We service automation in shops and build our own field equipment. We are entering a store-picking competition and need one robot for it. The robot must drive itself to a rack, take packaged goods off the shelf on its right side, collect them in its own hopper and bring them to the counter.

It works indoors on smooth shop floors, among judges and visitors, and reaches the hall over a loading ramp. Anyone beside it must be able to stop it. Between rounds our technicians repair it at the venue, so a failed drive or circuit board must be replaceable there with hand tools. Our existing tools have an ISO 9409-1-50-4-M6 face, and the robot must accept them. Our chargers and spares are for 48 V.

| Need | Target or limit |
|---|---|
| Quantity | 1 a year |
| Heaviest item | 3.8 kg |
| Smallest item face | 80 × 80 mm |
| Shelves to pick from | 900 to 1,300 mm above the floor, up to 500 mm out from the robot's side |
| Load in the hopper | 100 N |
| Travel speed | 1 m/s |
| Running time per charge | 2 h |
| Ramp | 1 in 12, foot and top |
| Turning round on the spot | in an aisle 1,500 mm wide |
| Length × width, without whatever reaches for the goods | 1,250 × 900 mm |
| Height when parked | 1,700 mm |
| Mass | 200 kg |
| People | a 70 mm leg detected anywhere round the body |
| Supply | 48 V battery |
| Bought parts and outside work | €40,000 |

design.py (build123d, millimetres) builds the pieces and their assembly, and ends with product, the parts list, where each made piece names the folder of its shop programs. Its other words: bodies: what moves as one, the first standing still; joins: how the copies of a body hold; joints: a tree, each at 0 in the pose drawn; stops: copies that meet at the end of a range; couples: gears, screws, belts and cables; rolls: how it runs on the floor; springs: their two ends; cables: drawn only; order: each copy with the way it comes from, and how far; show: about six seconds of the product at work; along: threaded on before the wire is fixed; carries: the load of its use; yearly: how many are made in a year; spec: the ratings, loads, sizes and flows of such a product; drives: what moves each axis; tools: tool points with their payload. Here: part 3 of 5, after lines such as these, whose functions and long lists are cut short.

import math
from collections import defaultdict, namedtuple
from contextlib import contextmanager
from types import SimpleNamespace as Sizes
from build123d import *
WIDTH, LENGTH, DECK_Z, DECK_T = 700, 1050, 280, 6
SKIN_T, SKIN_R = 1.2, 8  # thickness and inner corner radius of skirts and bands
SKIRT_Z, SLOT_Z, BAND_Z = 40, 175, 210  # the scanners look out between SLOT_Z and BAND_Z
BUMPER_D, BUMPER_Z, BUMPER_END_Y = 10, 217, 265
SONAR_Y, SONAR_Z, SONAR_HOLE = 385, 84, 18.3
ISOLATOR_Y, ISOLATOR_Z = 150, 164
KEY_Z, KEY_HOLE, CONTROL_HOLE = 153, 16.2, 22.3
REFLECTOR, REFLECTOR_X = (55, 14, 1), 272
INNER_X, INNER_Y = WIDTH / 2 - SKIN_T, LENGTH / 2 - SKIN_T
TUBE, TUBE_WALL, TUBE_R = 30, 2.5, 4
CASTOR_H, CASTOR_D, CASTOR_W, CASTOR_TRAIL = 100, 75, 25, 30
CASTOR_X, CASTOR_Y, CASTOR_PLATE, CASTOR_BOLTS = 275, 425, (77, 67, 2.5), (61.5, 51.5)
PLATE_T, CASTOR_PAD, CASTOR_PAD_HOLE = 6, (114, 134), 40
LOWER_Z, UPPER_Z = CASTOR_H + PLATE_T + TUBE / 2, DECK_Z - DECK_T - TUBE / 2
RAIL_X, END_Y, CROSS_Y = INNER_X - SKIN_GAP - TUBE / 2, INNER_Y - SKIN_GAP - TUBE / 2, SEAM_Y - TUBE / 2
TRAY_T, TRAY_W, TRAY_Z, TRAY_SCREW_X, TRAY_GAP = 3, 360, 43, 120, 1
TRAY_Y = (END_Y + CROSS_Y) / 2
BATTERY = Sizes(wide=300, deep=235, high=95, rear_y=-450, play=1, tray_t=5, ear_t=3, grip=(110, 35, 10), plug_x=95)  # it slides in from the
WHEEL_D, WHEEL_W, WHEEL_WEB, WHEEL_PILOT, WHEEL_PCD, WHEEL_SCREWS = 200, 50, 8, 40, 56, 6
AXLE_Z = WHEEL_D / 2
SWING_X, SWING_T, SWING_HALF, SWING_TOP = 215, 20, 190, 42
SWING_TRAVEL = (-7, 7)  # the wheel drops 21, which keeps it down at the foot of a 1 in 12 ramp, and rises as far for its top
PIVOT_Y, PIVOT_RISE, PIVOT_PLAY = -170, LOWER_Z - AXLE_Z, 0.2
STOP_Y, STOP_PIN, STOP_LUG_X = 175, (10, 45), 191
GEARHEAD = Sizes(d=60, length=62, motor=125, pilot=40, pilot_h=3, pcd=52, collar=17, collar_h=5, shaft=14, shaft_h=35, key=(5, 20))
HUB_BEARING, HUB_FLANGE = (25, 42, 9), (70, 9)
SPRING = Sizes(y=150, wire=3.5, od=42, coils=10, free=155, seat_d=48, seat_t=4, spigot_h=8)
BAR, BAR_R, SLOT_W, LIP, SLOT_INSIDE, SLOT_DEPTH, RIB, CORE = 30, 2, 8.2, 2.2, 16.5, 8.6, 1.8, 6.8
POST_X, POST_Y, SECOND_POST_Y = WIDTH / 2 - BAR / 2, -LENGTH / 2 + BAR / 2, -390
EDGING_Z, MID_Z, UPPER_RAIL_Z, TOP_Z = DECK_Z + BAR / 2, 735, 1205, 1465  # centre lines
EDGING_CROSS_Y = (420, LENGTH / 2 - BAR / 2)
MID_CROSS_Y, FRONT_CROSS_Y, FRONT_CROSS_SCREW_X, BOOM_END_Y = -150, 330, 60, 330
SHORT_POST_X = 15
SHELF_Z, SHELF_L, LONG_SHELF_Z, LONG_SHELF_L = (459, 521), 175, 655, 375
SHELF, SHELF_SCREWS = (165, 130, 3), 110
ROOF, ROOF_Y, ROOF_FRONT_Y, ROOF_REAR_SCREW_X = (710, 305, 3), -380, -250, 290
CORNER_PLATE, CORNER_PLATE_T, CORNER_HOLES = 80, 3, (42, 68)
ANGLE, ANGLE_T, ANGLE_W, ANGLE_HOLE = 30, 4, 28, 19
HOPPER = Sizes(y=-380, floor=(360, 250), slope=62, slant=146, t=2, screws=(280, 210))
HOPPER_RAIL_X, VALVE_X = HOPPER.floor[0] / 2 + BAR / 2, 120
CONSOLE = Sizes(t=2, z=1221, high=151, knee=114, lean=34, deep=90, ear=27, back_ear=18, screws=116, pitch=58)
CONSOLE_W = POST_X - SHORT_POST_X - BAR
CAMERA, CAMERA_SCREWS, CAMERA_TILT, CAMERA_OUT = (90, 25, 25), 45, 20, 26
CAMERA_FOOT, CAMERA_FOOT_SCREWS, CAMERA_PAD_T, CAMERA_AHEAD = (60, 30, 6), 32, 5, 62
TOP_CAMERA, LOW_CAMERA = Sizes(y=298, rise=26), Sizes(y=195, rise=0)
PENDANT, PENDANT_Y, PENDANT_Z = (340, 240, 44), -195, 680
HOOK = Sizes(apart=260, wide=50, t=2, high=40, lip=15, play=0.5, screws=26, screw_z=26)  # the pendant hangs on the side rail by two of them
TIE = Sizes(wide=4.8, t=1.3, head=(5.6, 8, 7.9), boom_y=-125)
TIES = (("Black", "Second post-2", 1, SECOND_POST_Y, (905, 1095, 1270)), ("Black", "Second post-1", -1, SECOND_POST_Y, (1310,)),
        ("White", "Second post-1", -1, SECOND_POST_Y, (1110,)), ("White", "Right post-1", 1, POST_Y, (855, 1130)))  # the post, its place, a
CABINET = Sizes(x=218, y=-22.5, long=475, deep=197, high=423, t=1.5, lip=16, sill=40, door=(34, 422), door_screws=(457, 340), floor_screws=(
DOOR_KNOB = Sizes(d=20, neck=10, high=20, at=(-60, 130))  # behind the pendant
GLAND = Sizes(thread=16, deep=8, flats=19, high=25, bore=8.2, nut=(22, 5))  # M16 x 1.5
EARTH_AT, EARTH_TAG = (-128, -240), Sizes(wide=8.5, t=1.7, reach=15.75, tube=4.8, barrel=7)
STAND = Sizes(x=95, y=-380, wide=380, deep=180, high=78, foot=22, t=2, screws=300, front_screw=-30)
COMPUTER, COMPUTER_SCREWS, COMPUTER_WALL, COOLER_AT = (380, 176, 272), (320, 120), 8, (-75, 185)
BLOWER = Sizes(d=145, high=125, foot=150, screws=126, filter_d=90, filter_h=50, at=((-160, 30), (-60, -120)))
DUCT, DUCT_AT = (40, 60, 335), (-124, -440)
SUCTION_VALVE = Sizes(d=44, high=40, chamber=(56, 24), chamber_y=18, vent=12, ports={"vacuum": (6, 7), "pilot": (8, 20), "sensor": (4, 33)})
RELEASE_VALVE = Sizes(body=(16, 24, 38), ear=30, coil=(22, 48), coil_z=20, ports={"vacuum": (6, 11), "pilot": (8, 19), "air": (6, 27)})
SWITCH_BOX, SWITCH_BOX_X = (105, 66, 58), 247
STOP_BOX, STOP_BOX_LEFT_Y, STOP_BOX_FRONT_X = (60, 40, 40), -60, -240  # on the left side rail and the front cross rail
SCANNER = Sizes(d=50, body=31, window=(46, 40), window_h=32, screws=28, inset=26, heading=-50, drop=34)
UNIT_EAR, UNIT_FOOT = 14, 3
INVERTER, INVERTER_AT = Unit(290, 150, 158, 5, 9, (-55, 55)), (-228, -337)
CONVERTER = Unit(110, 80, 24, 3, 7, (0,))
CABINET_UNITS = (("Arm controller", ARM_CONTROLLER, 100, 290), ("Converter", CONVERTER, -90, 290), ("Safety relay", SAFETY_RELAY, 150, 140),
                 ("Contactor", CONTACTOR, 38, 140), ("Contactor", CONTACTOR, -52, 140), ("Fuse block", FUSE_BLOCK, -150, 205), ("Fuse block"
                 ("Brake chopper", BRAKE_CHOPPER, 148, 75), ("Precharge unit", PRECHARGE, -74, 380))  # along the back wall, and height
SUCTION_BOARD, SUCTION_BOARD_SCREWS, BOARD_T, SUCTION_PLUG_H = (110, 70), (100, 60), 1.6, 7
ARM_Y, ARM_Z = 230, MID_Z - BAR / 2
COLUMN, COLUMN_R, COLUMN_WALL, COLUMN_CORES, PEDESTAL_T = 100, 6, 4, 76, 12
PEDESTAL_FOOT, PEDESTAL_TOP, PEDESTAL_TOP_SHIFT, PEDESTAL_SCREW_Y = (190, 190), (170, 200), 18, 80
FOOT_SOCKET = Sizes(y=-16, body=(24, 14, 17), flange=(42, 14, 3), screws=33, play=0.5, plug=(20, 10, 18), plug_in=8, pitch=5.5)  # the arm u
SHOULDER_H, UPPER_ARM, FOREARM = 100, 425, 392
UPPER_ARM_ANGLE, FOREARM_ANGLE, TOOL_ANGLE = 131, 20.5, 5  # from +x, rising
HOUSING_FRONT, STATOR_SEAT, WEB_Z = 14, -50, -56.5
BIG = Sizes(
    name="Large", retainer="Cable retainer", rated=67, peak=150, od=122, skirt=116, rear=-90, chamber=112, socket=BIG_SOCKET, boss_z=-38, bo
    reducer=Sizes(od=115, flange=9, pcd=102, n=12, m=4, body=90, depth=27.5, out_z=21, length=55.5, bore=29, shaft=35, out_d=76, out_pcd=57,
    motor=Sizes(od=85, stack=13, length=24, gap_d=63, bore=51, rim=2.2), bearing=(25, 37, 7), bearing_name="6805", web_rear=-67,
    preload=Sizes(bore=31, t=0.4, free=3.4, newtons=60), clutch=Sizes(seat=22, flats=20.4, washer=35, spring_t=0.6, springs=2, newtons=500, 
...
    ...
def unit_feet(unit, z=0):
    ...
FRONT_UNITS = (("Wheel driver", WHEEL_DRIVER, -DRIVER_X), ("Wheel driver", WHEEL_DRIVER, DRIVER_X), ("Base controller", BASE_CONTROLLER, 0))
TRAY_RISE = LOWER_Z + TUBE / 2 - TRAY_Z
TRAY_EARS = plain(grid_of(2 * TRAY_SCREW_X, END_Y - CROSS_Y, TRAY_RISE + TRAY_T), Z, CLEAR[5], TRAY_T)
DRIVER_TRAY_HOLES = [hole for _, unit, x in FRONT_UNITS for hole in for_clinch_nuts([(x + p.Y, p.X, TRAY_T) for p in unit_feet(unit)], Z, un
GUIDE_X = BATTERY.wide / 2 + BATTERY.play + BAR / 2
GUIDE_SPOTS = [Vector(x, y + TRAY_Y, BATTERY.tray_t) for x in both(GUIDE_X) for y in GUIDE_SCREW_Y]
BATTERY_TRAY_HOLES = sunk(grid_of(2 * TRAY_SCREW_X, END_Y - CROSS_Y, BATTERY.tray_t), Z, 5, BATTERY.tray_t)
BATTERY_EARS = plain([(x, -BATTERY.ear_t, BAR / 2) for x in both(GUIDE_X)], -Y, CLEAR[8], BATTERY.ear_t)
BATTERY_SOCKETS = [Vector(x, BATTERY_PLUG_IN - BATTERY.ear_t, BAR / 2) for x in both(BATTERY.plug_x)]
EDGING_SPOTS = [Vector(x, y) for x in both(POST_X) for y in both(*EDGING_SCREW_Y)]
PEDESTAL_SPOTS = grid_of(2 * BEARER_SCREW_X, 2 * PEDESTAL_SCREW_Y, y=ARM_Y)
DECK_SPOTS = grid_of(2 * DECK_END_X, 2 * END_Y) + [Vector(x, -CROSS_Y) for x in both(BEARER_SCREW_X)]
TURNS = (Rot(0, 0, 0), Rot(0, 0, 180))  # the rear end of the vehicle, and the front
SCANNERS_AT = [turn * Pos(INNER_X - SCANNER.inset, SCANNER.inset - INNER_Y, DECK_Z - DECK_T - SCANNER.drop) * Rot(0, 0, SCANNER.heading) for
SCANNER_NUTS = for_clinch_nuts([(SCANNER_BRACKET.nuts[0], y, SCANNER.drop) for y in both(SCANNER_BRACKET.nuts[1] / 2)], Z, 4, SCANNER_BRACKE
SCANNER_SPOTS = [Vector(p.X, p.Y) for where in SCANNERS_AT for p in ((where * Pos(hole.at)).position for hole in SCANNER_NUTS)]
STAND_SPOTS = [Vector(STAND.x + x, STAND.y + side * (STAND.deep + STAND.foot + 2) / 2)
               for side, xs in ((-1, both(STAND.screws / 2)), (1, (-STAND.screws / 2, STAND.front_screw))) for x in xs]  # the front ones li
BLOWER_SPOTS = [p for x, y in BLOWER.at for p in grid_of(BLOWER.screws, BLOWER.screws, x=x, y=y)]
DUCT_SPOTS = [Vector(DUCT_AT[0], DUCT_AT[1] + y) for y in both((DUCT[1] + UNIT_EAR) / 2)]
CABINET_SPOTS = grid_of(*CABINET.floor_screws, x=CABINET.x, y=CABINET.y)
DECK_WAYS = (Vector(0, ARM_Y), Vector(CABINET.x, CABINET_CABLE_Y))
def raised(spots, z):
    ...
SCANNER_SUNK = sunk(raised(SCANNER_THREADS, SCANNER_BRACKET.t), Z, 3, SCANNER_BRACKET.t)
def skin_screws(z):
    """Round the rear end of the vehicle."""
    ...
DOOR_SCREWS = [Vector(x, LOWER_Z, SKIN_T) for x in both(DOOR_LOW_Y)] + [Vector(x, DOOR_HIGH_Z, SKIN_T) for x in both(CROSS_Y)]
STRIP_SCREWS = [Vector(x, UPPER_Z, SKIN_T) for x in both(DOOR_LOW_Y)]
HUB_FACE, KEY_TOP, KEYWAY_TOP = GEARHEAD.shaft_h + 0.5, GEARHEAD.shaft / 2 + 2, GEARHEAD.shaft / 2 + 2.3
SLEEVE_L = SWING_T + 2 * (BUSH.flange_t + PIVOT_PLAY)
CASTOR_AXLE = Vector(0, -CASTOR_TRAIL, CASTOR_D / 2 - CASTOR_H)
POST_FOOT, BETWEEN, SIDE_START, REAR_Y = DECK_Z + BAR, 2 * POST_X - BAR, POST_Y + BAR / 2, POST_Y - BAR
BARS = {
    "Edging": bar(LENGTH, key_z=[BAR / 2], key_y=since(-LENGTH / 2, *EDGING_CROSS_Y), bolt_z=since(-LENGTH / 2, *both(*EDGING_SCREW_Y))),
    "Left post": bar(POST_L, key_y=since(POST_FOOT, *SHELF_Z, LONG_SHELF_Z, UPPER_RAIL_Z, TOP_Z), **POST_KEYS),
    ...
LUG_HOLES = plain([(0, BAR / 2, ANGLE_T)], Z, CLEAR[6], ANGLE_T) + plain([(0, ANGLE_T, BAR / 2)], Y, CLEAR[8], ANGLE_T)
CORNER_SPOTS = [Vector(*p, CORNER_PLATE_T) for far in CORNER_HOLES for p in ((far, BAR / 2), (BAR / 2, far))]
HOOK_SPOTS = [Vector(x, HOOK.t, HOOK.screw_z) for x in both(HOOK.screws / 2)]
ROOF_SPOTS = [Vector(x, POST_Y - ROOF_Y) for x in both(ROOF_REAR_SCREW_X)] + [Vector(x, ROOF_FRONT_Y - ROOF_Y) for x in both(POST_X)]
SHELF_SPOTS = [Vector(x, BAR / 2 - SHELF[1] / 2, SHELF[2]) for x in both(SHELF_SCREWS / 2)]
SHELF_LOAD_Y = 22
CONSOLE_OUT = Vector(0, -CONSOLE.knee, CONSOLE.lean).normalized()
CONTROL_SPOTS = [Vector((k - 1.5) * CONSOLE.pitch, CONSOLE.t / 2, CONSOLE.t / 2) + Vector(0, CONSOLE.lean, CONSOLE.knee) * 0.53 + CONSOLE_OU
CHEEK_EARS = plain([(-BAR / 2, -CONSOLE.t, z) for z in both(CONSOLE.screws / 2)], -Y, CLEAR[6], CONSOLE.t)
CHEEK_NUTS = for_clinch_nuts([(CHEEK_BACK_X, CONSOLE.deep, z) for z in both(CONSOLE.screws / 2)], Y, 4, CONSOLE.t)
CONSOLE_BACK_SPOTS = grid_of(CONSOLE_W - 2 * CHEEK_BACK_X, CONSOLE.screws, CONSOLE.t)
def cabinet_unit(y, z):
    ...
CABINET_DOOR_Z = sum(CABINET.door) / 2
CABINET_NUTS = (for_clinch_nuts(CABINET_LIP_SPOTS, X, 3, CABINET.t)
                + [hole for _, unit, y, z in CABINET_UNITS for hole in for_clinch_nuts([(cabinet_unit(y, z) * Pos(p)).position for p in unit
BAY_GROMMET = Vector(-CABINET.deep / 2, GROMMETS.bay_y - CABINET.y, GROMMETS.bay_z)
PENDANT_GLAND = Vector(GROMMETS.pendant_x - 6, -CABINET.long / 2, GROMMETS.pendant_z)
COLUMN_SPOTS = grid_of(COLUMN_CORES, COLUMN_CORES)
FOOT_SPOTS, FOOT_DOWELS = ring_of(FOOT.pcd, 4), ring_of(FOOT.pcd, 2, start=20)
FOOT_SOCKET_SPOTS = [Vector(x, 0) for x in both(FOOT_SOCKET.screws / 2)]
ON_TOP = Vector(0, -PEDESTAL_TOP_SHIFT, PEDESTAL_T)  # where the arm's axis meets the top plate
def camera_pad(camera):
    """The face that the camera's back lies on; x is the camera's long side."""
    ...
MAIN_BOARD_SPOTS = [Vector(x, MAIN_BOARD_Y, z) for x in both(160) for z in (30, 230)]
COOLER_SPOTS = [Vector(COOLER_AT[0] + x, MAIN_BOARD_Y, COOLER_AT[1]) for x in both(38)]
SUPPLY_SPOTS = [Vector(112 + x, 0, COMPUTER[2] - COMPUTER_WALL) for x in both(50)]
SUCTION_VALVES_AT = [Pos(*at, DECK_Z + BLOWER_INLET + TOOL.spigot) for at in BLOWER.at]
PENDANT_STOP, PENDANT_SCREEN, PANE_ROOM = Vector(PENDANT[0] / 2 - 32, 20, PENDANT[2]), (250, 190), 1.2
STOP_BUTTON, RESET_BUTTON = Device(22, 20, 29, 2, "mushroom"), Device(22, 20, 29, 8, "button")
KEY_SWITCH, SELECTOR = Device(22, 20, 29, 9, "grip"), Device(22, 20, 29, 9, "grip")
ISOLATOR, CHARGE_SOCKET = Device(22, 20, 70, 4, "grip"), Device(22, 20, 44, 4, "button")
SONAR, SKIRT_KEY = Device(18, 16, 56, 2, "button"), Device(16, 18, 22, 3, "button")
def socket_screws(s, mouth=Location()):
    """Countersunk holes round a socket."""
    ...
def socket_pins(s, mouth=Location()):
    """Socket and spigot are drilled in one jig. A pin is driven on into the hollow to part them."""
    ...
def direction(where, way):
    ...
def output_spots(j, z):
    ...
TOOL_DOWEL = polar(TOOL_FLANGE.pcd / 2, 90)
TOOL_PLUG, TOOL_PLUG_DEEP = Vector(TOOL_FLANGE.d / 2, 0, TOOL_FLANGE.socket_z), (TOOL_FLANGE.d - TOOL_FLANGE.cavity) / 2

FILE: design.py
def make_reducer_output(j):
    r = j.reducer
    return make_turned([(r.shaft + 0.2, 2.1), (r.out_d, 2.1, 0.5), (r.out_d, r.out_z, 0.5), (r.shaft + 0.2, r.out_z)], plain(output_spots(j, r.out_z), Z, r.m, 1.5 * r.m))


def make_reducer_input(j):
    r = j.reducer
    return make_turned([(r.bore, j.in_z), (r.in_d, j.in_z, 0.5), (r.in_d, -r.depth - 0.1), (r.shaft, -r.depth - 0.1), (r.shaft, r.out_z + 1, 0.5), (r.bore, r.out_z + 1)],
                       plain(ring_of(r.in_pcd, 6, j.in_z), -Z, 3, INPUT_THREAD + 0.8))


def make_stator(j):
    m = j.motor
    with BuildPart() as stack:
        revolve(half_section([(m.gap_d, STATOR_SEAT), (m.od, STATOR_SEAT, 0.2), (m.od, STATOR_SEAT + m.stack), (m.gap_d, STATOR_SEAT + m.stack)]), Axis.Z)
        with Locations((0, 0, STATOR_SEAT)):
            with PolarLocations(m.gap_d / 2, 18):
                Box(2.4, 1.2, m.stack, align=UP, mode=Mode.SUBTRACT)  # slot mouths
    return stack.part


def make_windings(j):
    m = j.motor
    tall, inner, outer = (m.length - m.stack) / 2, m.gap_d + 2.6, m.od - 2 * m.rim
    with BuildPart() as windings:
        for z, way in ((STATOR_SEAT, -1), (STATOR_SEAT + m.stack, 1)):
            revolve(half_section([(inner, z), (outer, z), (outer, z + way * tall, 1.2), (inner, z + way * tall, 1.2)]), Axis.Z)
    return windings.part


def make_rotor(j):
    m = j.motor
    return make_ring(m.bore, m.gap_d - 2 * AIR_GAP, STATOR_SEAT - 2, j.rotor_z, 0.5)


def make_bearing_ring(size, outer):
    bore, od, wide = size
    race = bore + 0.32 * (od - bore)
    return make_ring(race + 0.1, od, 0, wide) if outer else make_turned([(bore, 0, 0.3), (race, 0), (race, wide), (bore, wide, 0.3)])


def make_v_ring(j):
    """Drawn free: it is stretched on to the reducer, and its lip is pressed by the output flange."""
    d, top = j.reducer.body, j.reducer.out_z - SEAL_DROP
    bore, lip = 0.975 * d, top + 0.7
    return make_turned([(bore, top - 6.5), (d + 8, top - 6.5), (d + 8, top - 3.5), (d + 3, top - 3), (d + 11, top - 0.8), (d + 11, lip), (d + 9, lip), (bore, top - 2.5)])


PIN_H, PIN_TIP = BRAKE.gap + BRAKE.washer_t + BRAKE.t / 2, BRAKE.root / 2 + 1 + BRAKE.stroke - BRAKE.r


def make_brake_solenoid():
    """On the web at z = 0; its pin points toward -x, between the teeth of the brake wheel."""
    with BuildPart() as solenoid:
        Box(8, BRAKE.screws + 6, 1.5, align=UP)
        Box(*BRAKE.coil, align=UP)
        with Locations(frame((PIN_TIP, 0, PIN_H), X)):
            Cylinder(BRAKE.pin[0] / 2 + 0.05, BRAKE.pin[1], align=UP, mode=Mode.SUBTRACT)
        cut_holes(plain([(0, y, 1.5) for y in both(BRAKE.screws / 2)], Z, CLEAR[3], 1.5))
    return solenoid.part


def make_brake_pin():
    """Drawn pulled back, as it is under power."""
    with BuildPart() as pin:
        with Locations(frame((PIN_TIP, 0, PIN_H), X)):
            Cylinder(BRAKE.pin[0] / 2, BRAKE.pin[1], align=UP)
    return pin.part


def make_read_head():
    with BuildPart() as head:
        Box(*ENCODER.head, align=UP)
    return head.part


JOINT_RING_H = STANDOFF - ENCODER.head[2] - ENCODER.gap


def joint_ring_screw(j):
    return Vector(j.tube[0] / 2 + ENCODER.set_screw, 0, (ENCODER.disc_t + JOINT_RING_H - 0.5) / 2)


def make_joint_ring(j):
    """The absolute encoder's ring. Its nose stands on the inner ring of the tube's bearing, which sets the read gap; a set screw holds it, so that it comes off and frees the drive board."""
    e, bore, hub, nose = ENCODER, j.tube[0] + 0.02, j.tube[0] + 2 * ENCODER.set_screw, j.tube[0] + 2.6
    return make_turned([(bore, 0, 0.3), (e.joint_od, 0, 0.3), (e.joint_od, e.disc_t, 0.3), (hub, e.disc_t), (hub, JOINT_RING_H - 0.5), (nose, JOINT_RING_H - 0.5), (nose, JOINT_RING_H), (bore, JOINT_RING_H)],
                       plain([joint_ring_screw(j)], X, 3, e.set_screw + 1))


def make_motor_ring(j):
    return make_ring(j.clutch.seat, ENCODER.motor_od, 0, ENCODER.t, 0.1)


def make_tool_plug():
    """Socket and cap; the thread points to -z."""
    return make_turned([(0, -TOOL_PLUG_DEEP), (8, -TOOL_PLUG_DEEP, 0.6), (8, 0), (11, 0), (11, 3), (9.5, 3), (9.5, 12, 1), (0, 12)])


def make_standoff(long):
    with BuildPart() as standoff:
        with BuildSketch():
            RegularPolygon(2.75, 6, major_radius=False)
        extrude(amount=long)
        Cylinder(1.5, 6, align=DOWN)
        with Locations((0, 0, long)):
            Cylinder(1.5, 7, align=DOWN, mode=Mode.SUBTRACT)
    return standoff.part


# ======== Suction tool

NECK_END = NECK.long
NECK_PLAY, NECK_DOWEL_OUT = 0.1, 5  # the pilot has so much play that it and the dowel do not fight; the dowel stands out so far
NECK_PROFILE = [(NECK.bore, -NECK.pilot), (TOOL_FLANGE.recess - NECK_PLAY, -NECK.pilot, 0.5), (TOOL_FLANGE.recess - NECK_PLAY, 0), (TOOL_FLANGE.d, 0, 0.5), (TOOL_FLANGE.d, NECK.flange_t, 0.5),
                (NECK.d, NECK.flange_t), (NECK.d, NECK_END, 1), (NECK.bore, NECK_END)]
NECK_SCREWS = [(side, NECK_END - z) for side in SIDES for z in NECK.screws]
NECK_HOLES = (plain(ring_of(TOOL_FLANGE.pcd, 4, NECK.flange_t, 45), Z, CLEAR[6], NECK.flange_t) + reamed([TOOL_DOWEL], -Z, 5.98, NECK.flange_t)
              + [hole for side, z in NECK_SCREWS for hole in tapped([(0, side * NECK.d / 2, z)], Y * side, 5, (NECK.d - NECK.bore) / 2 + 0.5)])


def make_tool_neck():
    return make_turned(NECK_PROFILE, NECK_HOLES)


# The tool's body: x runs from its rear wall toward the cups, z is up
TOOL_HIGH, TOOL_MID = TOOL.high - TOOL.low, (TOOL.high + TOOL.low) / 2
TOOL_SCREW_INSET = 5
TOOL_SCREWS = [(TOOL_SCREW_INSET + k * (TOOL.long - 2 * TOOL_SCREW_INSET) / 3, z) for k in range(4) for z in (TOOL.low + TOOL_SCREW_INSET, TOOL.high - TOOL_SCREW_INSET)]
TOOL_SCREWS += [(TOOL.long - TOOL_SCREW_INSET, TOOL_MID + z) for z in both((TOOL_HIGH - 2 * TOOL_SCREW_INSET) / 6)]
SPIGOT_END = TOOL.spigot + 6  # along a slanted spigot, from its root
TOOL_CAMERA_X = TOOL.long - TOOL.wall - CAMERA[2] - 8
TOOL_LEAD_Y = TOOL.camera_y + (CAMERA[0] + USB_PLUG[0]) / 2  # the camera stands off centre, which leaves room for its plug


def inlet(k):
    """The root of a hose spigot, and the way that it points."""
    y, z, droop = TOOL_INLETS[k]
    return Vector(0, y, z), Vector(-math.cos(math.radians(droop)), 0, -math.sin(math.radians(droop)))


def duct_runs():
    """The straight runs of both ducts, from spigot to nozzle."""
    runs = []
    for k, side in enumerate(SIDES):
        root, way = inlet(k)
        mouth = Vector(TOOL.long, side * TOOL.cup_y, TOOL.cup_z)
        points = [root + way * SPIGOT_END, root - way * 18, mouth - X * 45, mouth]
        runs.append(points)
    return runs


def make_tool_body():
    t = TOOL
    with BuildPart() as body:
        with BuildSketch(Plane.XZ):
            with Locations((t.long / 2, TOOL_MID)):
                RectangleRounded(t.long, TOOL_HIGH, 5)
            with Locations(((t.long + t.rear_wall - t.wall) / 2, TOOL_MID)):
                RectangleRounded(t.long - t.rear_wall - t.wall, TOOL_HIGH - 2 * t.wall, 3, mode=Mode.SUBTRACT)
            with Locations(*TOOL_SCREWS):
                Circle(t.boss_d / 2)
        extrude(amount=t.wide / 2, both=True)
        with Locations((TOOL_CAMERA_X, t.camera_y, t.high - 1)):  # the camera's bulkhead
            Box(t.bulkhead, CAMERA_SCREWS + 14, 30, align=(Align.MAX, Align.CENTER, Align.MAX))
        with Locations(frame((0, 0, 0), -X)):
            Cylinder(t.collar / 2, NECK.plug, align=UP)
        for d, mode in zip(t.duct, (Mode.ADD, Mode.SUBTRACT)):
            for points in duct_runs():
                with BuildLine(mode=Mode.PRIVATE) as path:
                    FilletPolyline(*points, radius=22)
                with BuildSketch(Plane(points[0], z_dir=points[1] - points[0])):
                    Circle(d / 2)
                sweep(path=path.line, mode=mode)
        with Locations((t.long, t.camera_y, t.camera_z)):
            Box(3 * t.wall, *t.window, mode=Mode.SUBTRACT)
        with BuildSketch(Plane.YZ):  # the lead is pressed into this notch from the side, which grips it; the plate then shuts it in
            with Locations((t.wide / 2, t.camera_z)):
                SlotCenterToCenter(t.wide - 2 * TOOL_LEAD_Y, USB_D - 0.2)
        extrude(amount=t.rear_wall, mode=Mode.SUBTRACT)
        cut_holes([hole for side in SIDES for hole in plain([(x, side * t.wide / 2, z) for x, z in TOOL_SCREWS], Y * side, 2.3, 9)])
        cut_holes(plain([(-NECK.plug, 0, 0)], -X, NECK.d + 0.4, NECK.plug)
                  + plain([(0, t.camera_y + y, t.camera_z) for y in both(CAMERA_SCREWS / 2)], -X, 8, t.rear_wall)
                  + plain([(t.long, y, t.cup_z) for y in both(t.cup_y)], X, NOZZLE.shank + 0.3, NOZZLE.deep)
                  + plain([(TOOL_CAMERA_X, t.camera_y + y, t.camera_z) for y in both(CAMERA_SCREWS / 2)], X, CLEAR[3], t.bulkhead)
                  + [hole for side, z in NECK_SCREWS for hole in sunk([(z - NECK_END, 0, side * t.collar / 2)], Z * side, 5, t.collar / 2 - 10, SINK_BELOW)])
    return body.part


TOOL_PLATE_SPOTS = [Vector(x - TOOL.long / 2, z - TOOL_MID, TOOL.plate_t) for x, z in TOOL_SCREWS]


def make_tool_plate():
    return make_plate((TOOL.long, TOOL_HIGH, TOOL.plate_t), plain(TOOL_PLATE_SPOTS, Z, CLEAR[3], TOOL.plate_t), 5)


NOZZLE_GROOVE = Groove(NOZZLE.nipple, NOZZLE.collar_h, NOZZLE.collar_h + NOZZLE.nipple_h)
NOZZLE_TIP = NOZZLE_GROOVE.high + NOZZLE.bead_h
NOZZLE_PROFILE = [(NOZZLE.bore, 1 - NOZZLE.deep), (NOZZLE.shank, 1 - NOZZLE.deep, 0.5), (NOZZLE.shank, 0), (NOZZLE.collar, 0, 0.3), (NOZZLE.collar, NOZZLE.collar_h, 0.5),
                  (NOZZLE.bead, NOZZLE.collar_h), (NOZZLE.bead, NOZZLE_GROOVE.high + 1), (CUP_BORE - 1, NOZZLE_TIP), (NOZZLE.bore, NOZZLE_TIP)]


def make_nozzle():
    return make_turned(NOZZLE_PROFILE, groove=NOZZLE_GROOVE)


def make_cup():
    n, h = CUP_BORE, NOZZLE.nipple_h
    return make_turned([(n, 0), (n + 11, 0), (n + 11, h - 1), (CUP_D - 4, h + 9), (n + 18, h + 18), (CUP_D, CUP_H), (CUP_D - 3, CUP_H), (n + 12, h + 18), (CUP_D - 11, h + 9), (n + 6, h), (n, h)])


def make_cuff():
    """A hose's soft end, below the spigot's mouth at z = 0; drawn as it is before it is stretched on."""
    return make_ring(TOOL.duct[0] - CUFF_GRIP, HOSE_D, -CUFF_L, 0)


def make_hose_clip():
    with BuildPart() as clip:
        Cylinder((HOSE_D - CUFF_GRIP) / 2 + CLIP_T, CLIP_W)
        with Locations((HOSE_D / 2 + 3.5, 0, 0)):
            Box(8, 12, CLIP_W + 2)  # the worm's housing
            Cylinder(3.5, 20, rotation=(90, 0, 0))
        Cylinder((HOSE_D - CUFF_GRIP) / 2, 2 * CLIP_W, mode=Mode.SUBTRACT)
    return clip.part


def make_strap():
    """Round the upper arm's tube, with a loop for both hoses."""
    a, b = (Vector(*p) for p in STRAP_HOSES)
    middle, turn = (a + b) / 2, math.degrees(math.atan2((b - a).Y, (b - a).X))
    with BuildPart() as strap:
        with BuildSketch():
            with Locations(middle / 2):
                Rectangle(middle.length, 2 * STRAP_T, rotation=math.degrees(math.atan2(middle.Y, middle.X)))
            for more, mode in ((STRAP_T, Mode.ADD), (0, Mode.SUBTRACT)):
                Circle(UPPER_TUBE[0] / 2 + more, mode=mode)
                with Locations(middle):
                    SlotCenterToCenter((b - a).length, HOSE_D + 4 + 2 * more, turn, mode=mode)
        extrude(amount=STRAP_W / 2, both=True)
    return strap.part

# ======== Standard fasteners: the origin is under the head, the shank points to -z

CAP_HEAD = {3: (5.5, 2.5), 4: (7, 3), 5: (8.5, 4), 6: (10, 5), 8: (13, 6), 10: (16, 8)}  # head, key
BUTTON_HEAD = {3: (5.7, 2), 4: (7.6, 2.5), 5: (9.5, 3), 6: (10.5, 4), 8: (14, 5)}
STANDARD = {"Cap screw": "ISO4762", "Button screw": "ISO7380", "Countersunk screw": "ISO10642", "Set screw": "ISO4026"}


def make_screw(kind, m, length):
    if kind == "Cap screw":
        (d, key), top = CAP_HEAD[m], m
        head = [(m, 0), (d, 0), (d, top, 0.1 * m)]
    elif kind == "Set screw":
        key, top, head = m / 2, 0, [(m, 0)]
    elif kind == "Countersunk screw":
        key, top = BUTTON_HEAD[m][1], 0
        head = [(m, -(SUNK_HEAD - 1) * m / 2), (SUNK_HEAD * m, 0)]
    else:
        (d, key), top = BUTTON_HEAD[m], 0.55 * m
        flange = [(d + 3, 0), (d + 3, 1), (d, 1)] if kind == "Flanged screw" else [(d, 0), (d, 0.15 * top)]
        head = [(m, 0), *flange, (0.8 * d, 0.65 * top), (1.3 * key, top)]
    with BuildPart() as screw:
        revolve(half_section([(0, -length), (m, -length, 0.1 * m), *head, (0, top)]), Axis.Z)
        with BuildSketch(Plane.XY.offset(top)):
            RegularPolygon(key / 2, 6, major_radius=False)
        extrude(amount=-0.36 * m, mode=Mode.SUBTRACT)
    return screw.part


def make_tapping_screw():
    return make_turned([(0, -9.5), (0.6, -9.5), (2.9, -7.2), (2.9, 0), (5.5, 0), (5.5, 1.4), (3.6, 2.4), (0, 2.4)])


def make_nut(thread, flats, high):
    with BuildPart() as nut:
        with BuildSketch():
            RegularPolygon(flats / 2, 6, major_radius=False)
            Circle(thread / 2, mode=Mode.SUBTRACT)
        extrude(amount=high)
    return nut.part


def make_rivet_nut(m):
    """As set in a tube's wall: the head flush at z = 0, and the neck folded to a collar behind the wall."""
    n = RIVET_NUT[m]
    collar, neck_end = 1.35 * n.d, n.thread - n.long
    return make_turned([(n.neck, 0), (n.d + 1, 0), (n.d, -0.5), (n.d, -TUBE_WALL), (collar, -TUBE_WALL), (collar, -TUBE_WALL - 1.3), (n.d, -TUBE_WALL - 1.3),
                        (n.d, -n.long, 0.4), (m, -n.long), (m, neck_end), (n.neck, neck_end)])


def make_clinch_nut(m):
    n = CLINCH_NUT[m]
    return make_turned([(m, -CLINCH_SHANK), (n.d, -CLINCH_SHANK), (n.d, 0), (n.od, 0), (n.od, n.high), (m, n.high)])


def make_dowel(d, length):
    return make_turned([(0, 0), (d, 0, 0.1 * d), (d, length, 0.1 * d), (0, length)])


# ======== Where each copy stands, what it moves with, and how it comes in

places, bodies, fasteners = defaultdict(list), defaultdict(list, chassis=[]), {}
joins, joints, stops, couples, springs, drives, cables, steps = [], [], [], [], [], [], [], [[]]


def xyz(v):
    return [round(c, 4) + 0 for c in v]


def spot(where, *point):
    return (where * Pos(*point)).position


def copy_of(piece, where, body="chassis"):
    places[piece].append(where)
    bodies[body].append(f"{piece}-{len(places[piece])}")
    return bodies[body][-1]


def put(names, way=None, travel=0, **more):
    steps[-1].append({"put": names, **({"from": xyz(way), "travel": travel} if way else {}), **more})


def fit(piece, where, way=None, travel=0, body="chassis", **joined):
    """Places one copy, brings it in from that way, and joins it: press="Hub-1", weld=["Tube-1", "Tube-2"]."""
    name = copy_of(piece, where, body)
    put([name], way, travel)
    for how, others in joined.items():
        joins.extend([name, other, how] for other in ([others] if isinstance(others, str) else others))
    return name


@contextmanager
def aside(name, way, travel, **more):
    """What is fitted inside is built first, and then comes in as one."""
    steps.append([])
    yield
    steps[-2].append({"group": name, "steps": steps.pop()})
    put([f"@{name}"], way, travel, **more)


def screws(kind, m, length, seats, body="chassis", over=0):
    """Every screw of the arm, the tool and the wheel drives, and every end screw of the frame, takes medium threadlocker."""
    piece, by_way = f"{kind} M{m}x{length}", defaultdict(list)
    fasteners[piece] = kind, m, length
    for seat in seats:
        by_way[tuple(xyz(direction(seat, Z)))].append(copy_of(piece, seat, body))
    for way, names in by_way.items():
        put(names, way, length + 1 + over)


def seats(where, spots, out=Z):
    return [where * frame(p, out) for p in spots]


def seats_of(where, holes, below=0):
    return [where * frame(hole.at - hole.out * below, hole.out) for hole in holes]


def socket_joint(s, mouth, body, *halves):
    """halves: the copies that have the socket and the spigot."""
    for seat in seats_of(mouth, socket_pins(s), SINK_BELOW):
        fit("Socket pin {}x{}".format(*s.pin), seat, direction(seat, Z), s.pin[1] + 1, body, press=halves)
    screws("Countersunk screw", s.screw, s.screw_l, seats_of(mouth, socket_screws(s), SINK_BELOW), body)


@contextmanager
def in_slots(slots, grip, kind="Button screw"):
    """Drops a hammer nut into each slot (z out of it, x along it), and afterwards screws down what is fitted inside."""
    for slot in slots:
        out = direction(slot, Z)
        put([copy_of("Hammer nut", slot * Pos(0, 0, -LIP))], out, 8, turn={"at": xyz(slot.position), "axis": xyz(out), "angle": 90})
    yield
    if grip == BAR:  # a washer bridges the rail's slot, and keeps the screw's tip off the floor of the other
        for slot in slots:
            fit("Thick washer", slot * Pos(0, 0, grip), direction(slot, Z), 8)
        grip += THICK_WASHER[2]
    length = next(n for n in (8, 10, 12, 40) if n >= grip + 6)
    screws(kind, 6, length, [slot * Pos(0, 0, grip) for slot in slots])


def slot_bar(name, start, along, way, travel):
    """A bar with its end screws, whose heads slide along the slots of its neighbours."""
    where, (length, holes) = frame(start, Y if along == Z else Z, along), BARS[name]
    if not any(hole.tap for hole in holes):
        return fit(name, where, way, travel)
    with aside(f"{name} {len(places[name]) + 1}".lower(), way, travel):
        fit(name, where)
        screws("Button screw", 8, 20, seats_of(where, [hole for hole in holes if hole.tap], -LIP))


def clinch_nuts(sheet, where, holes):
    """Pressed in from the sheet's far side."""
    for hole in holes:
        m, out = next(m for m, nut in CLINCH_NUT.items() if nut.d == hole.d), direction(where, -hole.out)
        fit(f"Clinch nut M{m}", where * frame(hole.at - hole.out * hole.depth, -hole.out), out, 3, press=sheet)


def clamp_hose(spigot, mouth, body="chassis"):
    """mouth: z runs out of the spigot, and x toward the clip's screw."""
    out = direction(mouth, Z)
    cuff = fit("Hose cuff", mouth, out, CUFF_L + 2, body, press=spigot)
    fit("Hose clip", mouth * Pos(0, 0, -0.35 * CUFF_L), out, CUFF_L, body, clamp=cuff)


def boxed(name, unit, where, length=8):
    fit(name, where, direction(where, Z), unit.high + 10)
    screws("Button screw", unit.screw, length, seats(where, unit_feet(unit, UNIT_FOOT)))


def tied(piece, where, to, body="chassis"):
    name = copy_of(piece, where, body)
    put([name], in_place="tied")
    joins.append([name, to, "tie"])


def panel_device(name, device, where, t, behind):
    out = direction(where, Z)
    fit(name, where, out, device.deep + 1)
    fit(behind, where * (Pos(0, 0, -t) if "block" in behind else Pos(0, 0, -t) * Rot(180, 0, 0)), -out, device.deep)


def hinge(name, on, moves, at, axis, **more):
    joints.append({"name": name, "type": "hinge", "on": on, "moves": moves, "at": xyz(at), "axis": xyz(axis), **more})


HANDS = {-1: "left", 1: "right"}


def lay_chassis():
    """MIG welded. Returns the stop lug of each side."""
    along = {side: Rot(0, 0, 90 * side) for side in SIDES}
    lower = [copy_of("Lower side tube", Pos(side * RAIL_X, 0, LOWER_Z) * along[side]) for side in SIDES]
    put(lower)
    ends = [fit("Lower end tube", turn * Pos(0, -END_Y, LOWER_Z), Z, 40, weld=lower) for turn in TURNS]
    cross = [fit("Cross tube", Pos(0, y, LOWER_Z), Z, 40, weld=lower) for y in both(CROSS_Y)]
    uprights = [[fit("Upright", frame((side * RAIL_X, y, (LOWER_Z + UPPER_Z) / 2), Y * -side, Z), Z, 40, weld=tube) for y in both(CROSS_Y)] for side, tube in zip(SIDES, lower)]
    upper = [fit("Upper side tube", Pos(side * RAIL_X, 0, UPPER_Z) * along[side], Z, 40, weld=posts) for side, posts in zip(SIDES, uprights)]
    for turn in TURNS:
        fit("Upper end tube", turn * Pos(0, -END_Y, UPPER_Z), Z, 40, weld=upper)
    for y in (-CROSS_Y, ARM_Y - PEDESTAL_SCREW_Y, ARM_Y + PEDESTAL_SCREW_Y):
        fit("Deck bearer", Pos(0, y, UPPER_Z), Z, 40, weld=upper)
    for sx, side_tube in zip(SIDES, lower):
        for sy, end in zip(SIDES, ends):
            fit("Castor pad", frame((sx * CASTOR_X, sy * CASTOR_Y, CASTOR_H + PLATE_T * (sx != sy)), Z * sx * sy, X * sx), -Z, 30, weld=[side_tube, end])
    lugs = {}
    for side in SIDES:
        for x in (SWING_X + (SWING_T - SLEEVE_L) / 2 - PLATE_T, SWING_X + (SWING_T + SLEEVE_L) / 2):
            fit("Pivot lug", frame((side * x, PIVOT_Y, LOWER_Z), X * side, Y), Y, 30, weld=cross[0])
        lugs[side] = fit("Stop lug", frame((side * (STOP_LUG_X + PLATE_T / 2) - PLATE_T / 2, STOP_Y, LOWER_Z), X, Y), -Y, 30, weld=cross[1])
    return lugs


def set_rivet_nuts():
    """After welding, drilling and coating. Only the bearer over the springs has them underneath. Those for the skins get their spacers."""
    for name, (_, holes) in TUBES.items():
        for k, where in enumerate(places[name], 1):
            for hole, seat in zip(holes, seats_of(where, holes)):
                m, out = next(m for m, nut in RIVET_NUT.items() if nut.d == hole.d), direction(seat, Z)
                if out.Z > -0.5 or abs(seat.position.Y - SPRING.y) < 1:
                    fit(f"Rivet nut M{m}", seat, out, 15, stake=f"{name}-{k}")
                if hole.out == -Y:
                    fit("Skin spacer", seat, out, 5, glue=f"{name}-{k}")


def lay_castors():
    for k, at in enumerate(grid_of(2 * CASTOR_X, 2 * CASTOR_Y, CASTOR_H), 1):
        fork, wheel, axle = f"castor fork {k}", f"castor wheel {k}", at + spot(TURNS[1], *CASTOR_AXLE)
        put([copy_of("Castor plate", Pos(at)), copy_of("Castor fork", Pos(at) * TURNS[1], fork), copy_of("Castor wheel", frame(axle, X), wheel)], -Z, 30)
        screws("Cap screw", 8, 20, seats(Pos(at), grid_of(*CASTOR_BOLTS, -CASTOR_PLATE[2]), -Z))
        put([copy_of("Castor nut", Pos(at + p)) for p in grid_of(*CASTOR_BOLTS, PLATE_T)], Z, 14)
        hinge(f"castor swivel {k}", "chassis", fork, at, Z)
        hinge(f"castor roll {k}", fork, wheel, axle, X)


def lay_drive(side, stop_lug):
    hand, out = HANDS[side], X * side
    arm, wheel, d = f"{hand} swing arm", f"{hand} wheel", frame((side * SWING_X, 0, AXLE_Z), out, Y * side)
    pivot, seat_x, seat_h = d * Pos(side * PIVOT_Y, PIVOT_RISE), side * (SWING_X + SWING_T / 2), SPRING.seat_t + SPRING.spigot_h
    low, high = frame((seat_x, SPRING.y, AXLE_Z + SWING_TOP)), frame((seat_x, SPRING.y, UPPER_Z - TUBE / 2), -Z)
    fit("Spring seat", high, -Z, 30)
    screws("Button screw", 6, 25, [high * Pos(0, 0, seat_h)])
    with aside(f"{hand} drive", -Z, 260):
        plate = fit(f"{hand.title()} swing arm", d, body=arm)
        fit("Pivot bush", pivot * Pos(0, 0, SWING_T), out, 12, arm, press=plate)
        fit("Pivot bush", pivot * Rot(180, 0, 0), -out, 12, arm, press=plate)
        fit("Pivot sleeve", pivot * Pos(0, 0, (SWING_T - SLEEVE_L) / 2), out, 30)
        with aside(f"{hand} gearmotor", -out, 45):
            case, shaft = copy_of("Gearmotor", d, arm), copy_of("Gearmotor shaft", d, wheel)
            put([case, shaft])
            fit("Key", d, Y * side, 10, wheel)
        screws("Cap screw", 5, 30, seats(d, ring_of(GEARHEAD.pcd, 4, SWING_T, 45)), arm)
        with aside(f"{hand} hub", out, 40):
            seat = d * Pos(0, 0, SWING_T - HUB_BEARING[2])
            inner = copy_of("Wheel bearing inner ring", seat, wheel)
            put([copy_of("Wheel bearing outer ring", seat, arm), inner])
            fit("Wheel hub", d, out, 20, wheel, press=inner)
        fit("Hub washer", d * Pos(0, 0, HUB_FACE), out, 10, wheel)
        screws("Cap screw", 5, 12, [d * Pos(0, 0, HUB_FACE + 2)], wheel)
        tyre = copy_of("Tyre", d * Pos(0, 0, HUB_FACE), wheel)
        put([copy_of("Wheel centre", d * Pos(0, 0, HUB_FACE), wheel), tyre], out, 20)
        screws("Cap screw", 6, 16, seats(d, ring_of(WHEEL_PCD, WHEEL_SCREWS, HUB_FACE + WHEEL_WEB)), wheel)
        fit("Spring seat", low, Z, 20, arm)
        screws("Button screw", 6, 20, [low * Pos(0, 0, seat_h)], arm)
        spring = fit("Wheel spring", low * Pos(0, 0, SPRING.seat_t), Z, 20)
    screws("Cap screw", 10, 50, [pivot * frame((0, 0, (SWING_T - SLEEVE_L) / 2 - PLATE_T), -Z)])
    fit("Pivot nut", pivot * Pos(0, 0, (SWING_T + SLEEVE_L) / 2 + PLATE_T), out, 20)
    pin = fit("Stop pin", d * Pos(side * STOP_Y, PIVOT_RISE, SWING_T - STOP_PIN[1]), -out, 50, arm, press=plate)
    hinge(f"{hand} suspension", "chassis", arm, spot(pivot, 0, 0, SWING_T / 2), X, range=list(SWING_TRAVEL))
    hinge(wheel, arm, wheel, spot(d, 0, 0, SWING_T), X)
    stops.extend({"joint": f"{hand} suspension", "at": at, "between": [pin, stop_lug]} for at in SWING_TRAVEL)
    springs.append({"copy": spring, "from": [arm, xyz(spot(low, 0, 0, SPRING.seat_t))], "to": ["chassis", xyz(spot(high, 0, 0, SPRING.seat_t))]})
    drives.append({"joint": wheel, "by": [case, shaft], "rated": 15, "peak": 40, "speed": 600, "brake": True})


BATTERY_TRAY_AT = Pos(0, -TRAY_Y, LOWER_Z + TUBE / 2)
BATTERY_AT = BATTERY_TRAY_AT * Pos(0, TRAY_Y + BATTERY.rear_y, BATTERY.tray_t)


def lay_trays():
    """Each passes between the upper and the lower end tube, and is let down."""
    with aside("battery tray", None, 0, path=[[0, 0, 6], [0, -330, 0]]):
        put([copy_of("Battery guide", BATTERY_AT * frame((x, 0, BAR / 2), Z, Y)) for x in both(GUIDE_X)])
        with in_slots([BATTERY_TRAY_AT * frame(p, -Z, Y) for p in GUIDE_SPOTS], BATTERY.tray_t):
            fit("Battery tray", BATTERY_TRAY_AT, -Z, 10)
    screws("Countersunk screw", 5, 16, seats_of(BATTERY_TRAY_AT, BATTERY_TRAY_HOLES))
    where = Pos(0, TRAY_Y, TRAY_Z)
    with aside("driver tray", None, 0, path=[[0, 0, TRAY_RISE + 2], [0, 320, 0]]):
        clinch_nuts(fit("Driver tray", where), where, DRIVER_TRAY_HOLES)
        for name, unit, x in FRONT_UNITS:
            boxed(name, unit, where * Pos(x, 0, TRAY_T) * Rot(0, 0, 90))
    screws("Button screw", 5, 16, seats_of(where, TRAY_EARS))


def lay_battery():
    """It comes out of the finished robot the same way, with only the rear skirt and band off."""
    battery = fit("Battery", BATTERY_AT, -Y, 320)
    screws("Button screw", 8, 20, seats_of(BATTERY_AT, BATTERY_EARS))
    for p in BATTERY_SOCKETS:
        fit("Battery plug", BATTERY_AT * Pos(p), -Y, 15, press=battery)


def lay_deck():
    with aside("deck", Z, 110):
        fit("Deck grommet", Pos(DECK_WAYS[1] + Z * DECK_Z), Z, 12, snap=fit("Deck", Pos(0, 0, DECK_Z - DECK_T)))
    screws("Countersunk screw", 6, 20, seats(Pos(0, 0, DECK_Z), DECK_SPOTS))
    for turn, where, end in zip(TURNS, SCANNERS_AT, ("rear", "front")):
        with aside(f"{end} scanner", None, 0, path=[[0, 0, 1 - SCANNER.drop], xyz(direction(turn, X) * 120)]):
            clinch_nuts(fit("Scanner bracket", where), where, SCANNER_NUTS)
            fit("Laser scanner", where, -Z, 10)
            screws("Countersunk screw", 3, 8, seats_of(where, SCANNER_SUNK))
    screws("Countersunk screw", 4, 12, seats(Pos(0, 0, DECK_Z), SCANNER_SPOTS))


def lay_skins():
    for turn, end, lid, device in zip(TURNS, ("rear", "front"), ("Rear skirt lid", "Skirt lid"), ("Skirt key switch", "Buzzer")):
        out = direction(turn, -Y)
        with aside(f"{end} skirt", out, 310):
            skirt = fit("Skirt", turn)
            fit(lid, turn * Pos(0, -INNER_Y, SLOT_Z - SKIN_T), Z, 10, weld=skirt)  # stitch welded from below, round the end only
            for side in SIDES:
                panel_device("Sonar", SONAR, turn * frame((side * WIDTH / 2, -SONAR_Y, SONAR_Z), X * side, Y), SKIN_T, "Sonar nut")
            panel_device(device, SKIRT_KEY, turn * frame((0, -LENGTH / 2, KEY_Z), -Y, X), SKIN_T, "Panel nut")
            fit("Reflector", turn * frame((REFLECTOR_X, -LENGTH / 2, KEY_Z), -Y, X), out, 10, glue=skirt)
        screws("Flanged screw", 5, 16, seats_of(turn, skin_screws(LOWER_Z)))
        with aside(f"{end} band", out, 310):
            fit("Bumper", turn * Pos(0, 0, BUMPER_Z), out, 280, weld=fit("Band", turn))
        screws("Flanged screw", 5, 16, seats_of(turn, skin_screws(UPPER_Z)))
    for side, name, device in ((1, "Isolator", ISOLATOR), (-1, "Charge socket", CHARGE_SOCKET)):
        where = frame((side * INNER_X, 0, 0), X * side, Y * side)
        fit("Side strip", where, X * side, 20)
        with aside(f"{HANDS[side]} door", X * side, 50):
            fit("Door", where)
            panel_device(name, device, where * Pos(ISOLATOR_Y, ISOLATOR_Z, SKIN_T), SKIN_T, "Power contact block")
        screws("Flanged screw", 5, 16, seats(where, DOOR_SCREWS + STRIP_SCREWS))


ON_DECK = Pos(0, 0, DECK_Z)
CABINET_AT = Pos(CABINET.x, CABINET.y, DECK_Z)
EARTH_TAG_AT = ON_DECK * Pos(*EARTH_AT) * Rot(0, 0, -90)
COMPUTER_AT = Pos(STAND.x, STAND.y, DECK_Z + STAND.high)
FOOT_SOCKET_AT = Pos(0, ARM_Y + FOOT_SOCKET.y, ARM_Z)


def lay_pedestal():
    foot, top = Pos(0, ARM_Y, DECK_Z), Pos(Vector(0, ARM_Y, ARM_Z) - ON_TOP)
    with aside("pedestal", Z, 30):
        fit("Column", foot * Pos(0, 0, PEDESTAL_T))
        fit("Pedestal foot", foot, -Z, 20)
        screws("Countersunk screw", 8, 30, seats(foot, COLUMN_SPOTS, -Z))
        plate = fit("Pedestal top", top, Z, 20)
        screws("Countersunk screw", 8, 30, seats(top * Pos(ON_TOP), COLUMN_SPOTS))
        for p in FOOT_DOWELS:
            fit("Foot dowel", Pos(p + Vector(0, ARM_Y, ARM_Z - PEDESTAL_T)), Z, 25, press=plate)
    screws("Cap screw", 6, 30, seats(ON_DECK, raised(PEDESTAL_SPOTS, PEDESTAL_T)))
    socket = fit("Foot socket", FOOT_SOCKET_AT, Z, 25)
    screws("Cap screw", 3, 10, seats(FOOT_SOCKET_AT, raised(FOOT_SOCKET_SPOTS, FOOT_SOCKET.flange[2])))
    fit("Foot plug", FOOT_SOCKET_AT, Z, 15, press=socket)


def lay_bay():
    c = CABINET
    with aside("cabinet", Z, 30):
        shell = fit("Cabinet shell", CABINET_AT)
        clinch_nuts(shell, CABINET_AT, CABINET_NUTS)
        floor = fit("Cabinet floor", CABINET_AT, -Z, 20, weld=shell)
        fit("Cabinet sill", CABINET_AT * frame((c.deep / 2 - c.t, 0, c.t + c.sill / 2), X, Y), X, 20, weld=[shell, floor])
        fit("Cabinet top", CABINET_AT * Pos(0, 0, c.high - c.t), Z, 20, weld=shell)
        fit("Cabinet grommet", CABINET_AT * frame(BAY_GROMMET, -X), -X, 10, snap=shell)
        panel_device("Cable gland", GLAND, CABINET_AT * frame(PENDANT_GLAND, -Y, X), c.t, "Gland nut")
    screws("Button screw", 5, 8, seats(ON_DECK, raised(CABINET_SPOTS, c.t)), over=c.sill)
    for name, unit, y, z in CABINET_UNITS:
        boxed(name, unit, CABINET_AT * cabinet_unit(y, z), 6)
    stand = Pos(STAND.x, STAND.y, DECK_Z)
    with aside("computer", Z, 30):
        fit("Computer case", COMPUTER_AT)
        for name, spots, out, wall, length in (("Computer cards", MAIN_BOARD_SPOTS, Y, 2, 8), ("Cooler", COOLER_SPOTS, Y, 2, 16), ("Computer supply", SUPPLY_SPOTS, Z, COMPUTER_WALL, 14)):
            fit(name, COMPUTER_AT, -Y, COMPUTER[1] + 5)
            screws("Cap screw", 4, length, seats(COMPUTER_AT, [p + out * wall for p in spots], out))
        fit("Computer stand", stand, -Z, 20)
        screws("Button screw", 4, 8, seats(stand, grid_of(*COMPUTER_SCREWS, STAND.high - STAND.t), -Z))
    screws("Button screw", 5, 8, seats(ON_DECK, raised(STAND_SPOTS, STAND.t)))
    boxed("Inverter", INVERTER, ON_DECK * Pos(*INVERTER_AT) * Rot(0, 0, 90), 10)
    fit("Wiring duct", ON_DECK * Pos(*DUCT_AT), Z, 30)
    blowers = [fit("Blower", ON_DECK * Pos(*at), Z, 30) for at in BLOWER.at]
    screws("Button screw", 5, 10, seats(ON_DECK, raised(DUCT_SPOTS + BLOWER_SPOTS, UNIT_FOOT)))
    for blower, where in zip(blowers, SUCTION_VALVES_AT):
        with aside(f"suction valve {len(places['Suction valve']) + 1}", Z, CUFF_L + 2):
            valve = fit("Suction valve", where, press=blower)
            fit("Hose clip", where * Pos(0, 0, -0.7 * CUFF_L), -Z, CUFF_L, clamp=valve)
        clamp_hose(valve, where * Pos(0, 0, SUCTION_VALVE.high + TOOL.spigot))
    fit("Earth tag", EARTH_TAG_AT, Z, 10)  # the anodising is scraped off beneath it
    screws("Button screw", 5, 8, [EARTH_TAG_AT * Pos(0, 0, EARTH_TAG.t)])


def shelf_at(z):
    return Pos(BAR / 2 - POST_X + SHELF_L / 2, POST_Y + (SHELF[1] - BAR) / 2, z + BAR / 2)


SUCTION_BOARD_AT = shelf_at(SHELF_Z[1]) * Pos(0, SHELF_LOAD_Y, SHELF[2] + STANDOFF)
FILTER_AT = Pos(LONG_SHELF_L - POST_X, POST_Y, LONG_SHELF_Z + BAR / 2)


def lay_frame():
    with aside("lower frame", Z, 450):
        put([copy_of("Edging", frame((x, -LENGTH / 2, EDGING_Z), Z, Y)) for x in both(POST_X)])
        for y in EDGING_CROSS_Y:
            slot_bar("Cross rail", (-BETWEEN / 2, y, EDGING_Z), X, Y, LENGTH / 2 - y + BAR)
        for side in SIDES:
            slot_bar(f"{HANDS[side].title()} post", (side * POST_X, POST_Y, POST_FOOT), Z, -Y, 40)
    screws("Flanged screw", 6, 50, seats(Pos(0, 0, POST_FOOT), EDGING_SPOTS))
    for z, name in zip(SHELF_Z, ("Lower shelf", "Upper shelf")):
        where = shelf_at(z)
        slot_bar("Shelf rail", (-BETWEEN / 2, POST_Y, z), X, Z, TOP_Z + BAR - z)
        with in_slots([where * Pos(p.X, p.Y) for p in SHELF_SPOTS], SHELF[2]):
            fit(name, where, Z, 20)
        if name == "Lower shelf":
            boxed("Converter", CONVERTER, where * Pos(0, SHELF_LOAD_Y, SHELF[2]), 6)
    put([copy_of("Standoff", SUCTION_BOARD_AT * Pos(p)) for p in grid_of(*SUCTION_BOARD_SCREWS, -STANDOFF)], Z, 10)
    fit("Suction board", SUCTION_BOARD_AT, Z, 20)
    screws("Button screw", 3, 6, seats(SUCTION_BOARD_AT, grid_of(*SUCTION_BOARD_SCREWS, BOARD_T)))
    slot_bar("Long shelf rail", (-BETWEEN / 2, POST_Y, LONG_SHELF_Z), X, Z, TOP_Z + BAR - LONG_SHELF_Z)
    with in_slots([FILTER_AT], 4):
        fit("Air filter", FILTER_AT, Z, 40)
    with aside("side frames", Z, TOP_Z + BAR - MID_Z):
        for side in SIDES:
            slot_bar(f"{HANDS[side].title()} side rail", (side * POST_X, SIDE_START, MID_Z), Y, X * side, 20)
        for name, y in (("Cross rail", MID_CROSS_Y), ("Front cross rail", FRONT_CROSS_Y)):
            slot_bar(name, (-BETWEEN / 2, y, MID_Z), X, Y, FRONT_CROSS_Y - y + BAR + 5)
        for side, top in ((-1, "Top side rail"), (1, "Camera boom")):
            slot_bar("Second post", (side * POST_X, SECOND_POST_Y, MID_Z + BAR / 2), Z, -Y, 140)
            slot_bar(top, (side * POST_X, SIDE_START, TOP_Z), Y, Y, 140)
    screws("Flanged screw", 6, 40, [Pos(x, FRONT_CROSS_Y, MID_Z + BAR / 2) for x in both(FRONT_CROSS_SCREW_X)])
    with aside("rear rails", Z, TOP_Z + BAR - UPPER_RAIL_Z):
        for z in (UPPER_RAIL_Z, TOP_Z):
            slot_bar("Rear rail", (-BETWEEN / 2, POST_Y, z), X, Z, 20)
        slot_bar("Short post", (SHORT_POST_X, POST_Y, UPPER_RAIL_Z + BAR / 2), Z, X, POST_X)
    for x in both(POST_X):
        for y, z, up in ((SIDE_START, POST_FOOT, 1), (SIDE_START, MID_Z - BAR / 2, -1), (SECOND_POST_Y + BAR / 2, TOP_Z - BAR / 2, -1)):
            where = frame((x, y, z), Z * up, X * up)
            with in_slots([where * frame((0, ANGLE_HOLE, 0), Z, Y), where * frame((0, 0, ANGLE_HOLE), Y, Z)], ANGLE_T):
                fit("Bracket", where, (Y + Z * up).normalized(), 15)
    with in_slots([frame((x, -LENGTH / 2, MID_Z), -Y, Z) for x in both(POST_X)], BAR):
        slot_bar("Rear mid rail", (-WIDTH / 2, REAR_Y, MID_Z), X, -Y, 20)
    for side in SIDES:
        for out, along in ((-Y, -X if side > 0 else -Z), (X * side, -Z if side > 0 else Y)):  # on the rear and on the side of each top corner
            where = frame((side * WIDTH / 2, -LENGTH / 2, TOP_Z + BAR / 2), out, along)
            with in_slots([where * frame((p.X, p.Y, 0), Z, X if p.X > p.Y else Y) for p in CORNER_SPOTS], CORNER_PLATE_T):
                fit("Corner plate", where, out, 20)
    for colour, post, side, y, heights in TIES:
        for z in heights:
            tied(f"{colour} cable tie", Pos(side * POST_X, y, z), post)
    tied("Black cable tie", frame((POST_X, TIE.boom_y, TOP_Z), Y, X), "Camera boom-1")


CONSOLE_AT = Pos((POST_X + SHORT_POST_X) / 2, -LENGTH / 2, CONSOLE.z)
PENDANT_AT = frame((WIDTH / 2, PENDANT_Y, PENDANT_Z), X, Y)
SWITCH_BOX_AT = Pos(SWITCH_BOX_X, REAR_Y, MID_Z - BAR / 2)
STOP_BOXES_AT = [frame((-POST_X, STOP_BOX_LEFT_Y, MID_Z + BAR / 2), Z, Y), frame((STOP_BOX_FRONT_X, FRONT_CROSS_Y + BAR / 2, MID_Z), Y, -X)]
VALVES_AT = [frame((side * (VALVE_X + RELEASE_VALVE.ear), REAR_Y, MID_Z + BAR / 2), Z, X * side) for side in SIDES]
CAMERA_MOUNTS = [(name, camera, frame((WIDTH / 2, camera.y, z), X, Y)) for name, camera, z in (("Top", TOP_CAMERA, TOP_Z), ("Low", LOW_CAMERA, MID_Z))]


def lay_cabinet_door():
    """It goes on, and comes off, with the frame standing and the pendant lifted away."""
    c = CABINET
    door = CABINET_AT * frame((c.deep / 2, 0, CABINET_DOOR_Z), X, Y)
    with aside("cabinet door", X, 120):
        fit("Cabinet door", door)
        fit("Door knob", door * Pos(*DOOR_KNOB.at, c.t), X, 10)
        screws("Button screw", 4, 8, seats(door, [DOOR_KNOB.at], -Z))
    screws("Button screw", 3, 6, seats(door, grid_of(*c.door_screws, c.t)))


def hang_pendant():
    with aside("pendant", None, 0, path=[[0, 0, HOOK.lip + 5], [80, 0, 0]]):
        put([copy_of(name, PENDANT_AT) for name in ("Pendant", "Pendant screen")] + [copy_of("Pendant stop button", PENDANT_AT * Pos(PENDANT_STOP))])
        for y in both(HOOK.apart / 2):
            hook = frame((WIDTH / 2, PENDANT_Y + y, MID_Z + BAR / 2), Z, Y)
            fit("Pendant hook", hook, -X, 10, rests="Right side rail-1")
            screws("Button screw", 5, 8, seats(hook, HOOK_SPOTS, Y))

def lay_fittings():
    for where in VALVES_AT:
        with in_slots([where], 4):
            fit("Release valve", where, Z, 20)
    with in_slots([SWITCH_BOX_AT * frame((x, 0, 0), -Z, X) for x in both((SWITCH_BOX[0] + UNIT_EAR) / 2)], 4):
        fit("Network switch", SWITCH_BOX_AT, -Y, 80)
    rail_top = MID_Z + 1.5 * BAR
    for x in both(HOPPER_RAIL_X):
        with in_slots([Pos(x, y, rail_top - BAR) for y in (REAR_Y, MID_CROSS_Y)], BAR):
            slot_bar("Hopper rail", (x, REAR_Y - BAR / 2, rail_top - BAR / 2), Y, Z, 20)
    for y in both(HOPPER.screws[1] / 2):
        lugs = [frame((side * HOPPER.floor[0] / 2, HOPPER.y + y, rail_top), Z, Y * -side) for side in SIDES]
        with in_slots([lug * frame((0, BAR / 2, 0), Z, X) for lug in lugs], ANGLE_T):
            with aside(f"hopper bearer {len(places['Hopper bearer']) + 1}", Z, 20):
                fit("Hopper bearer", Pos(-HOPPER.floor[0] / 2, HOPPER.y + y, rail_top + BAR / 2))
                for side, lug in zip(SIDES, lugs):
                    fit("Hopper lug", lug, X * side, 20)
                screws("Button screw", 8, 20, [seat for lug in lugs for seat in seats_of(lug, LUG_HOLES[1:])])
    floor = Pos(0, HOPPER.y, rail_top + BAR)
    with in_slots([floor * Pos(p) for p in grid_of(*HOPPER.screws)], HOPPER.t):
        fit("Hopper", floor, -Y, 420)
    cheeks = [CONSOLE_AT * Pos(side * CONSOLE_W / 2, 0, CONSOLE.high / 2) * Rot(0, 90 + 90 * side, 0) for side in SIDES]
    with in_slots([cheek * frame(hole.at + Y * CONSOLE.t, -Y, Z) for cheek in cheeks for hole in CHEEK_EARS], CONSOLE.t):
        with aside("console", -Y, 110):
            face = fit("Console face", CONSOLE_AT)
            for side, cheek in zip(SIDES, cheeks):
                clinch_nuts(fit("Console cheek", cheek, X * side, 30, weld=face), cheek, CHEEK_NUTS)
            for (name, device), p in zip((("Key switch", KEY_SWITCH), ("Reset button", RESET_BUTTON), ("Stop button", STOP_BUTTON), ("Mode selector", SELECTOR)), CONTROL_SPOTS):
                panel_device(name, device, CONSOLE_AT * frame(p, CONSOLE_OUT, X), CONSOLE.t, "Contact block")
            back = CONSOLE_AT * frame((0, CONSOLE.deep, CONSOLE.high / 2), Y, X)
            fit("Console back", back, Y, 20)
            screws("Button screw", 4, 6, seats(back, CONSOLE_BACK_SPOTS))
    roof = Pos(0, ROOF_Y, TOP_Z + 1.5 * BAR)
    with in_slots([roof * frame(p - Z * BAR, Z, X if p.Y < 0 else Y) for p in ROOF_SPOTS], BAR + ROOF[2]):
        for name, y in (("Rear roof bearer", POST_Y), ("Front roof bearer", ROOF_FRONT_Y)):
            slot_bar(name, (-WIDTH / 2, y, TOP_Z + BAR), X, Z, 20)
        fit("Roof", roof, Z, 20)
    for name, camera, where in CAMERA_MOUNTS:
        with in_slots([where * Pos(x, 0, 0) for x in both(CAMERA_FOOT_SCREWS / 2)], CAMERA_FOOT[2], "Flanged screw"):
            with aside(f"{name.lower()} camera", X, 20):
                pad = where * camera_pad(camera)
                fit(f"{name} camera bracket", where)
                fit("Depth camera", pad, direction(pad, Z), 20)
                screws("Cap screw", 3, 8, seats(pad, [(x, 0, -CAMERA_PAD_T) for x in both(CAMERA_SCREWS / 2)], -Z))
    for where in STOP_BOXES_AT:
        with in_slots([where * Pos(x, 0, 0) for x in both((STOP_BOX[0] + UNIT_EAR) / 2)], 4):
            put([copy_of("Stop box", where), copy_of("Stop box button", where * Pos(0, 0, STOP_BOX[2]))], direction(where, Z), 20)


UPPER_WAY, FORE_WAY, TOOL_WAY, TOOL_UP = (Vector(math.cos(math.radians(a)), 0, math.sin(math.radians(a))) for a in (UPPER_ARM_ANGLE, FOREARM_ANGLE, TOOL_ANGLE, TOOL_ANGLE + 90))
BIG_STEP, SMALL_STEP = (j.boss_x + j.mouth - j.boss_z for j in (BIG, SMALL))
BASE_AT = Vector(0, ARM_Y, ARM_Z + SHOULDER_H)
SHOULDER_AT = BASE_AT - Y * BIG_STEP
ELBOW_AT = SHOULDER_AT + UPPER_WAY * UPPER_ARM
ELBOW_FRAME = frame(ELBOW_AT + Y * (BIG.mouth - BIG.boss_z), -Y, FORE_WAY)
WRIST_1_AT = spot(ELBOW_FRAME, FOREARM, 0, ELBOW.boss_z)
WRIST_2_AT = WRIST_1_AT - Y * SMALL_STEP
WRIST_3_AT = WRIST_2_AT - TOOL_UP * SMALL_STEP
FOOT_FRAME = Pos(0, ARM_Y, ARM_Z)
FLANGE_FRAME = frame(WRIST_3_AT + TOOL_WAY * (SMALL.mouth - SMALL.boss_z), TOOL_WAY, Y)
NECK_FRAME = FLANGE_FRAME * Pos(0, 0, TOOL_FLANGE.long)
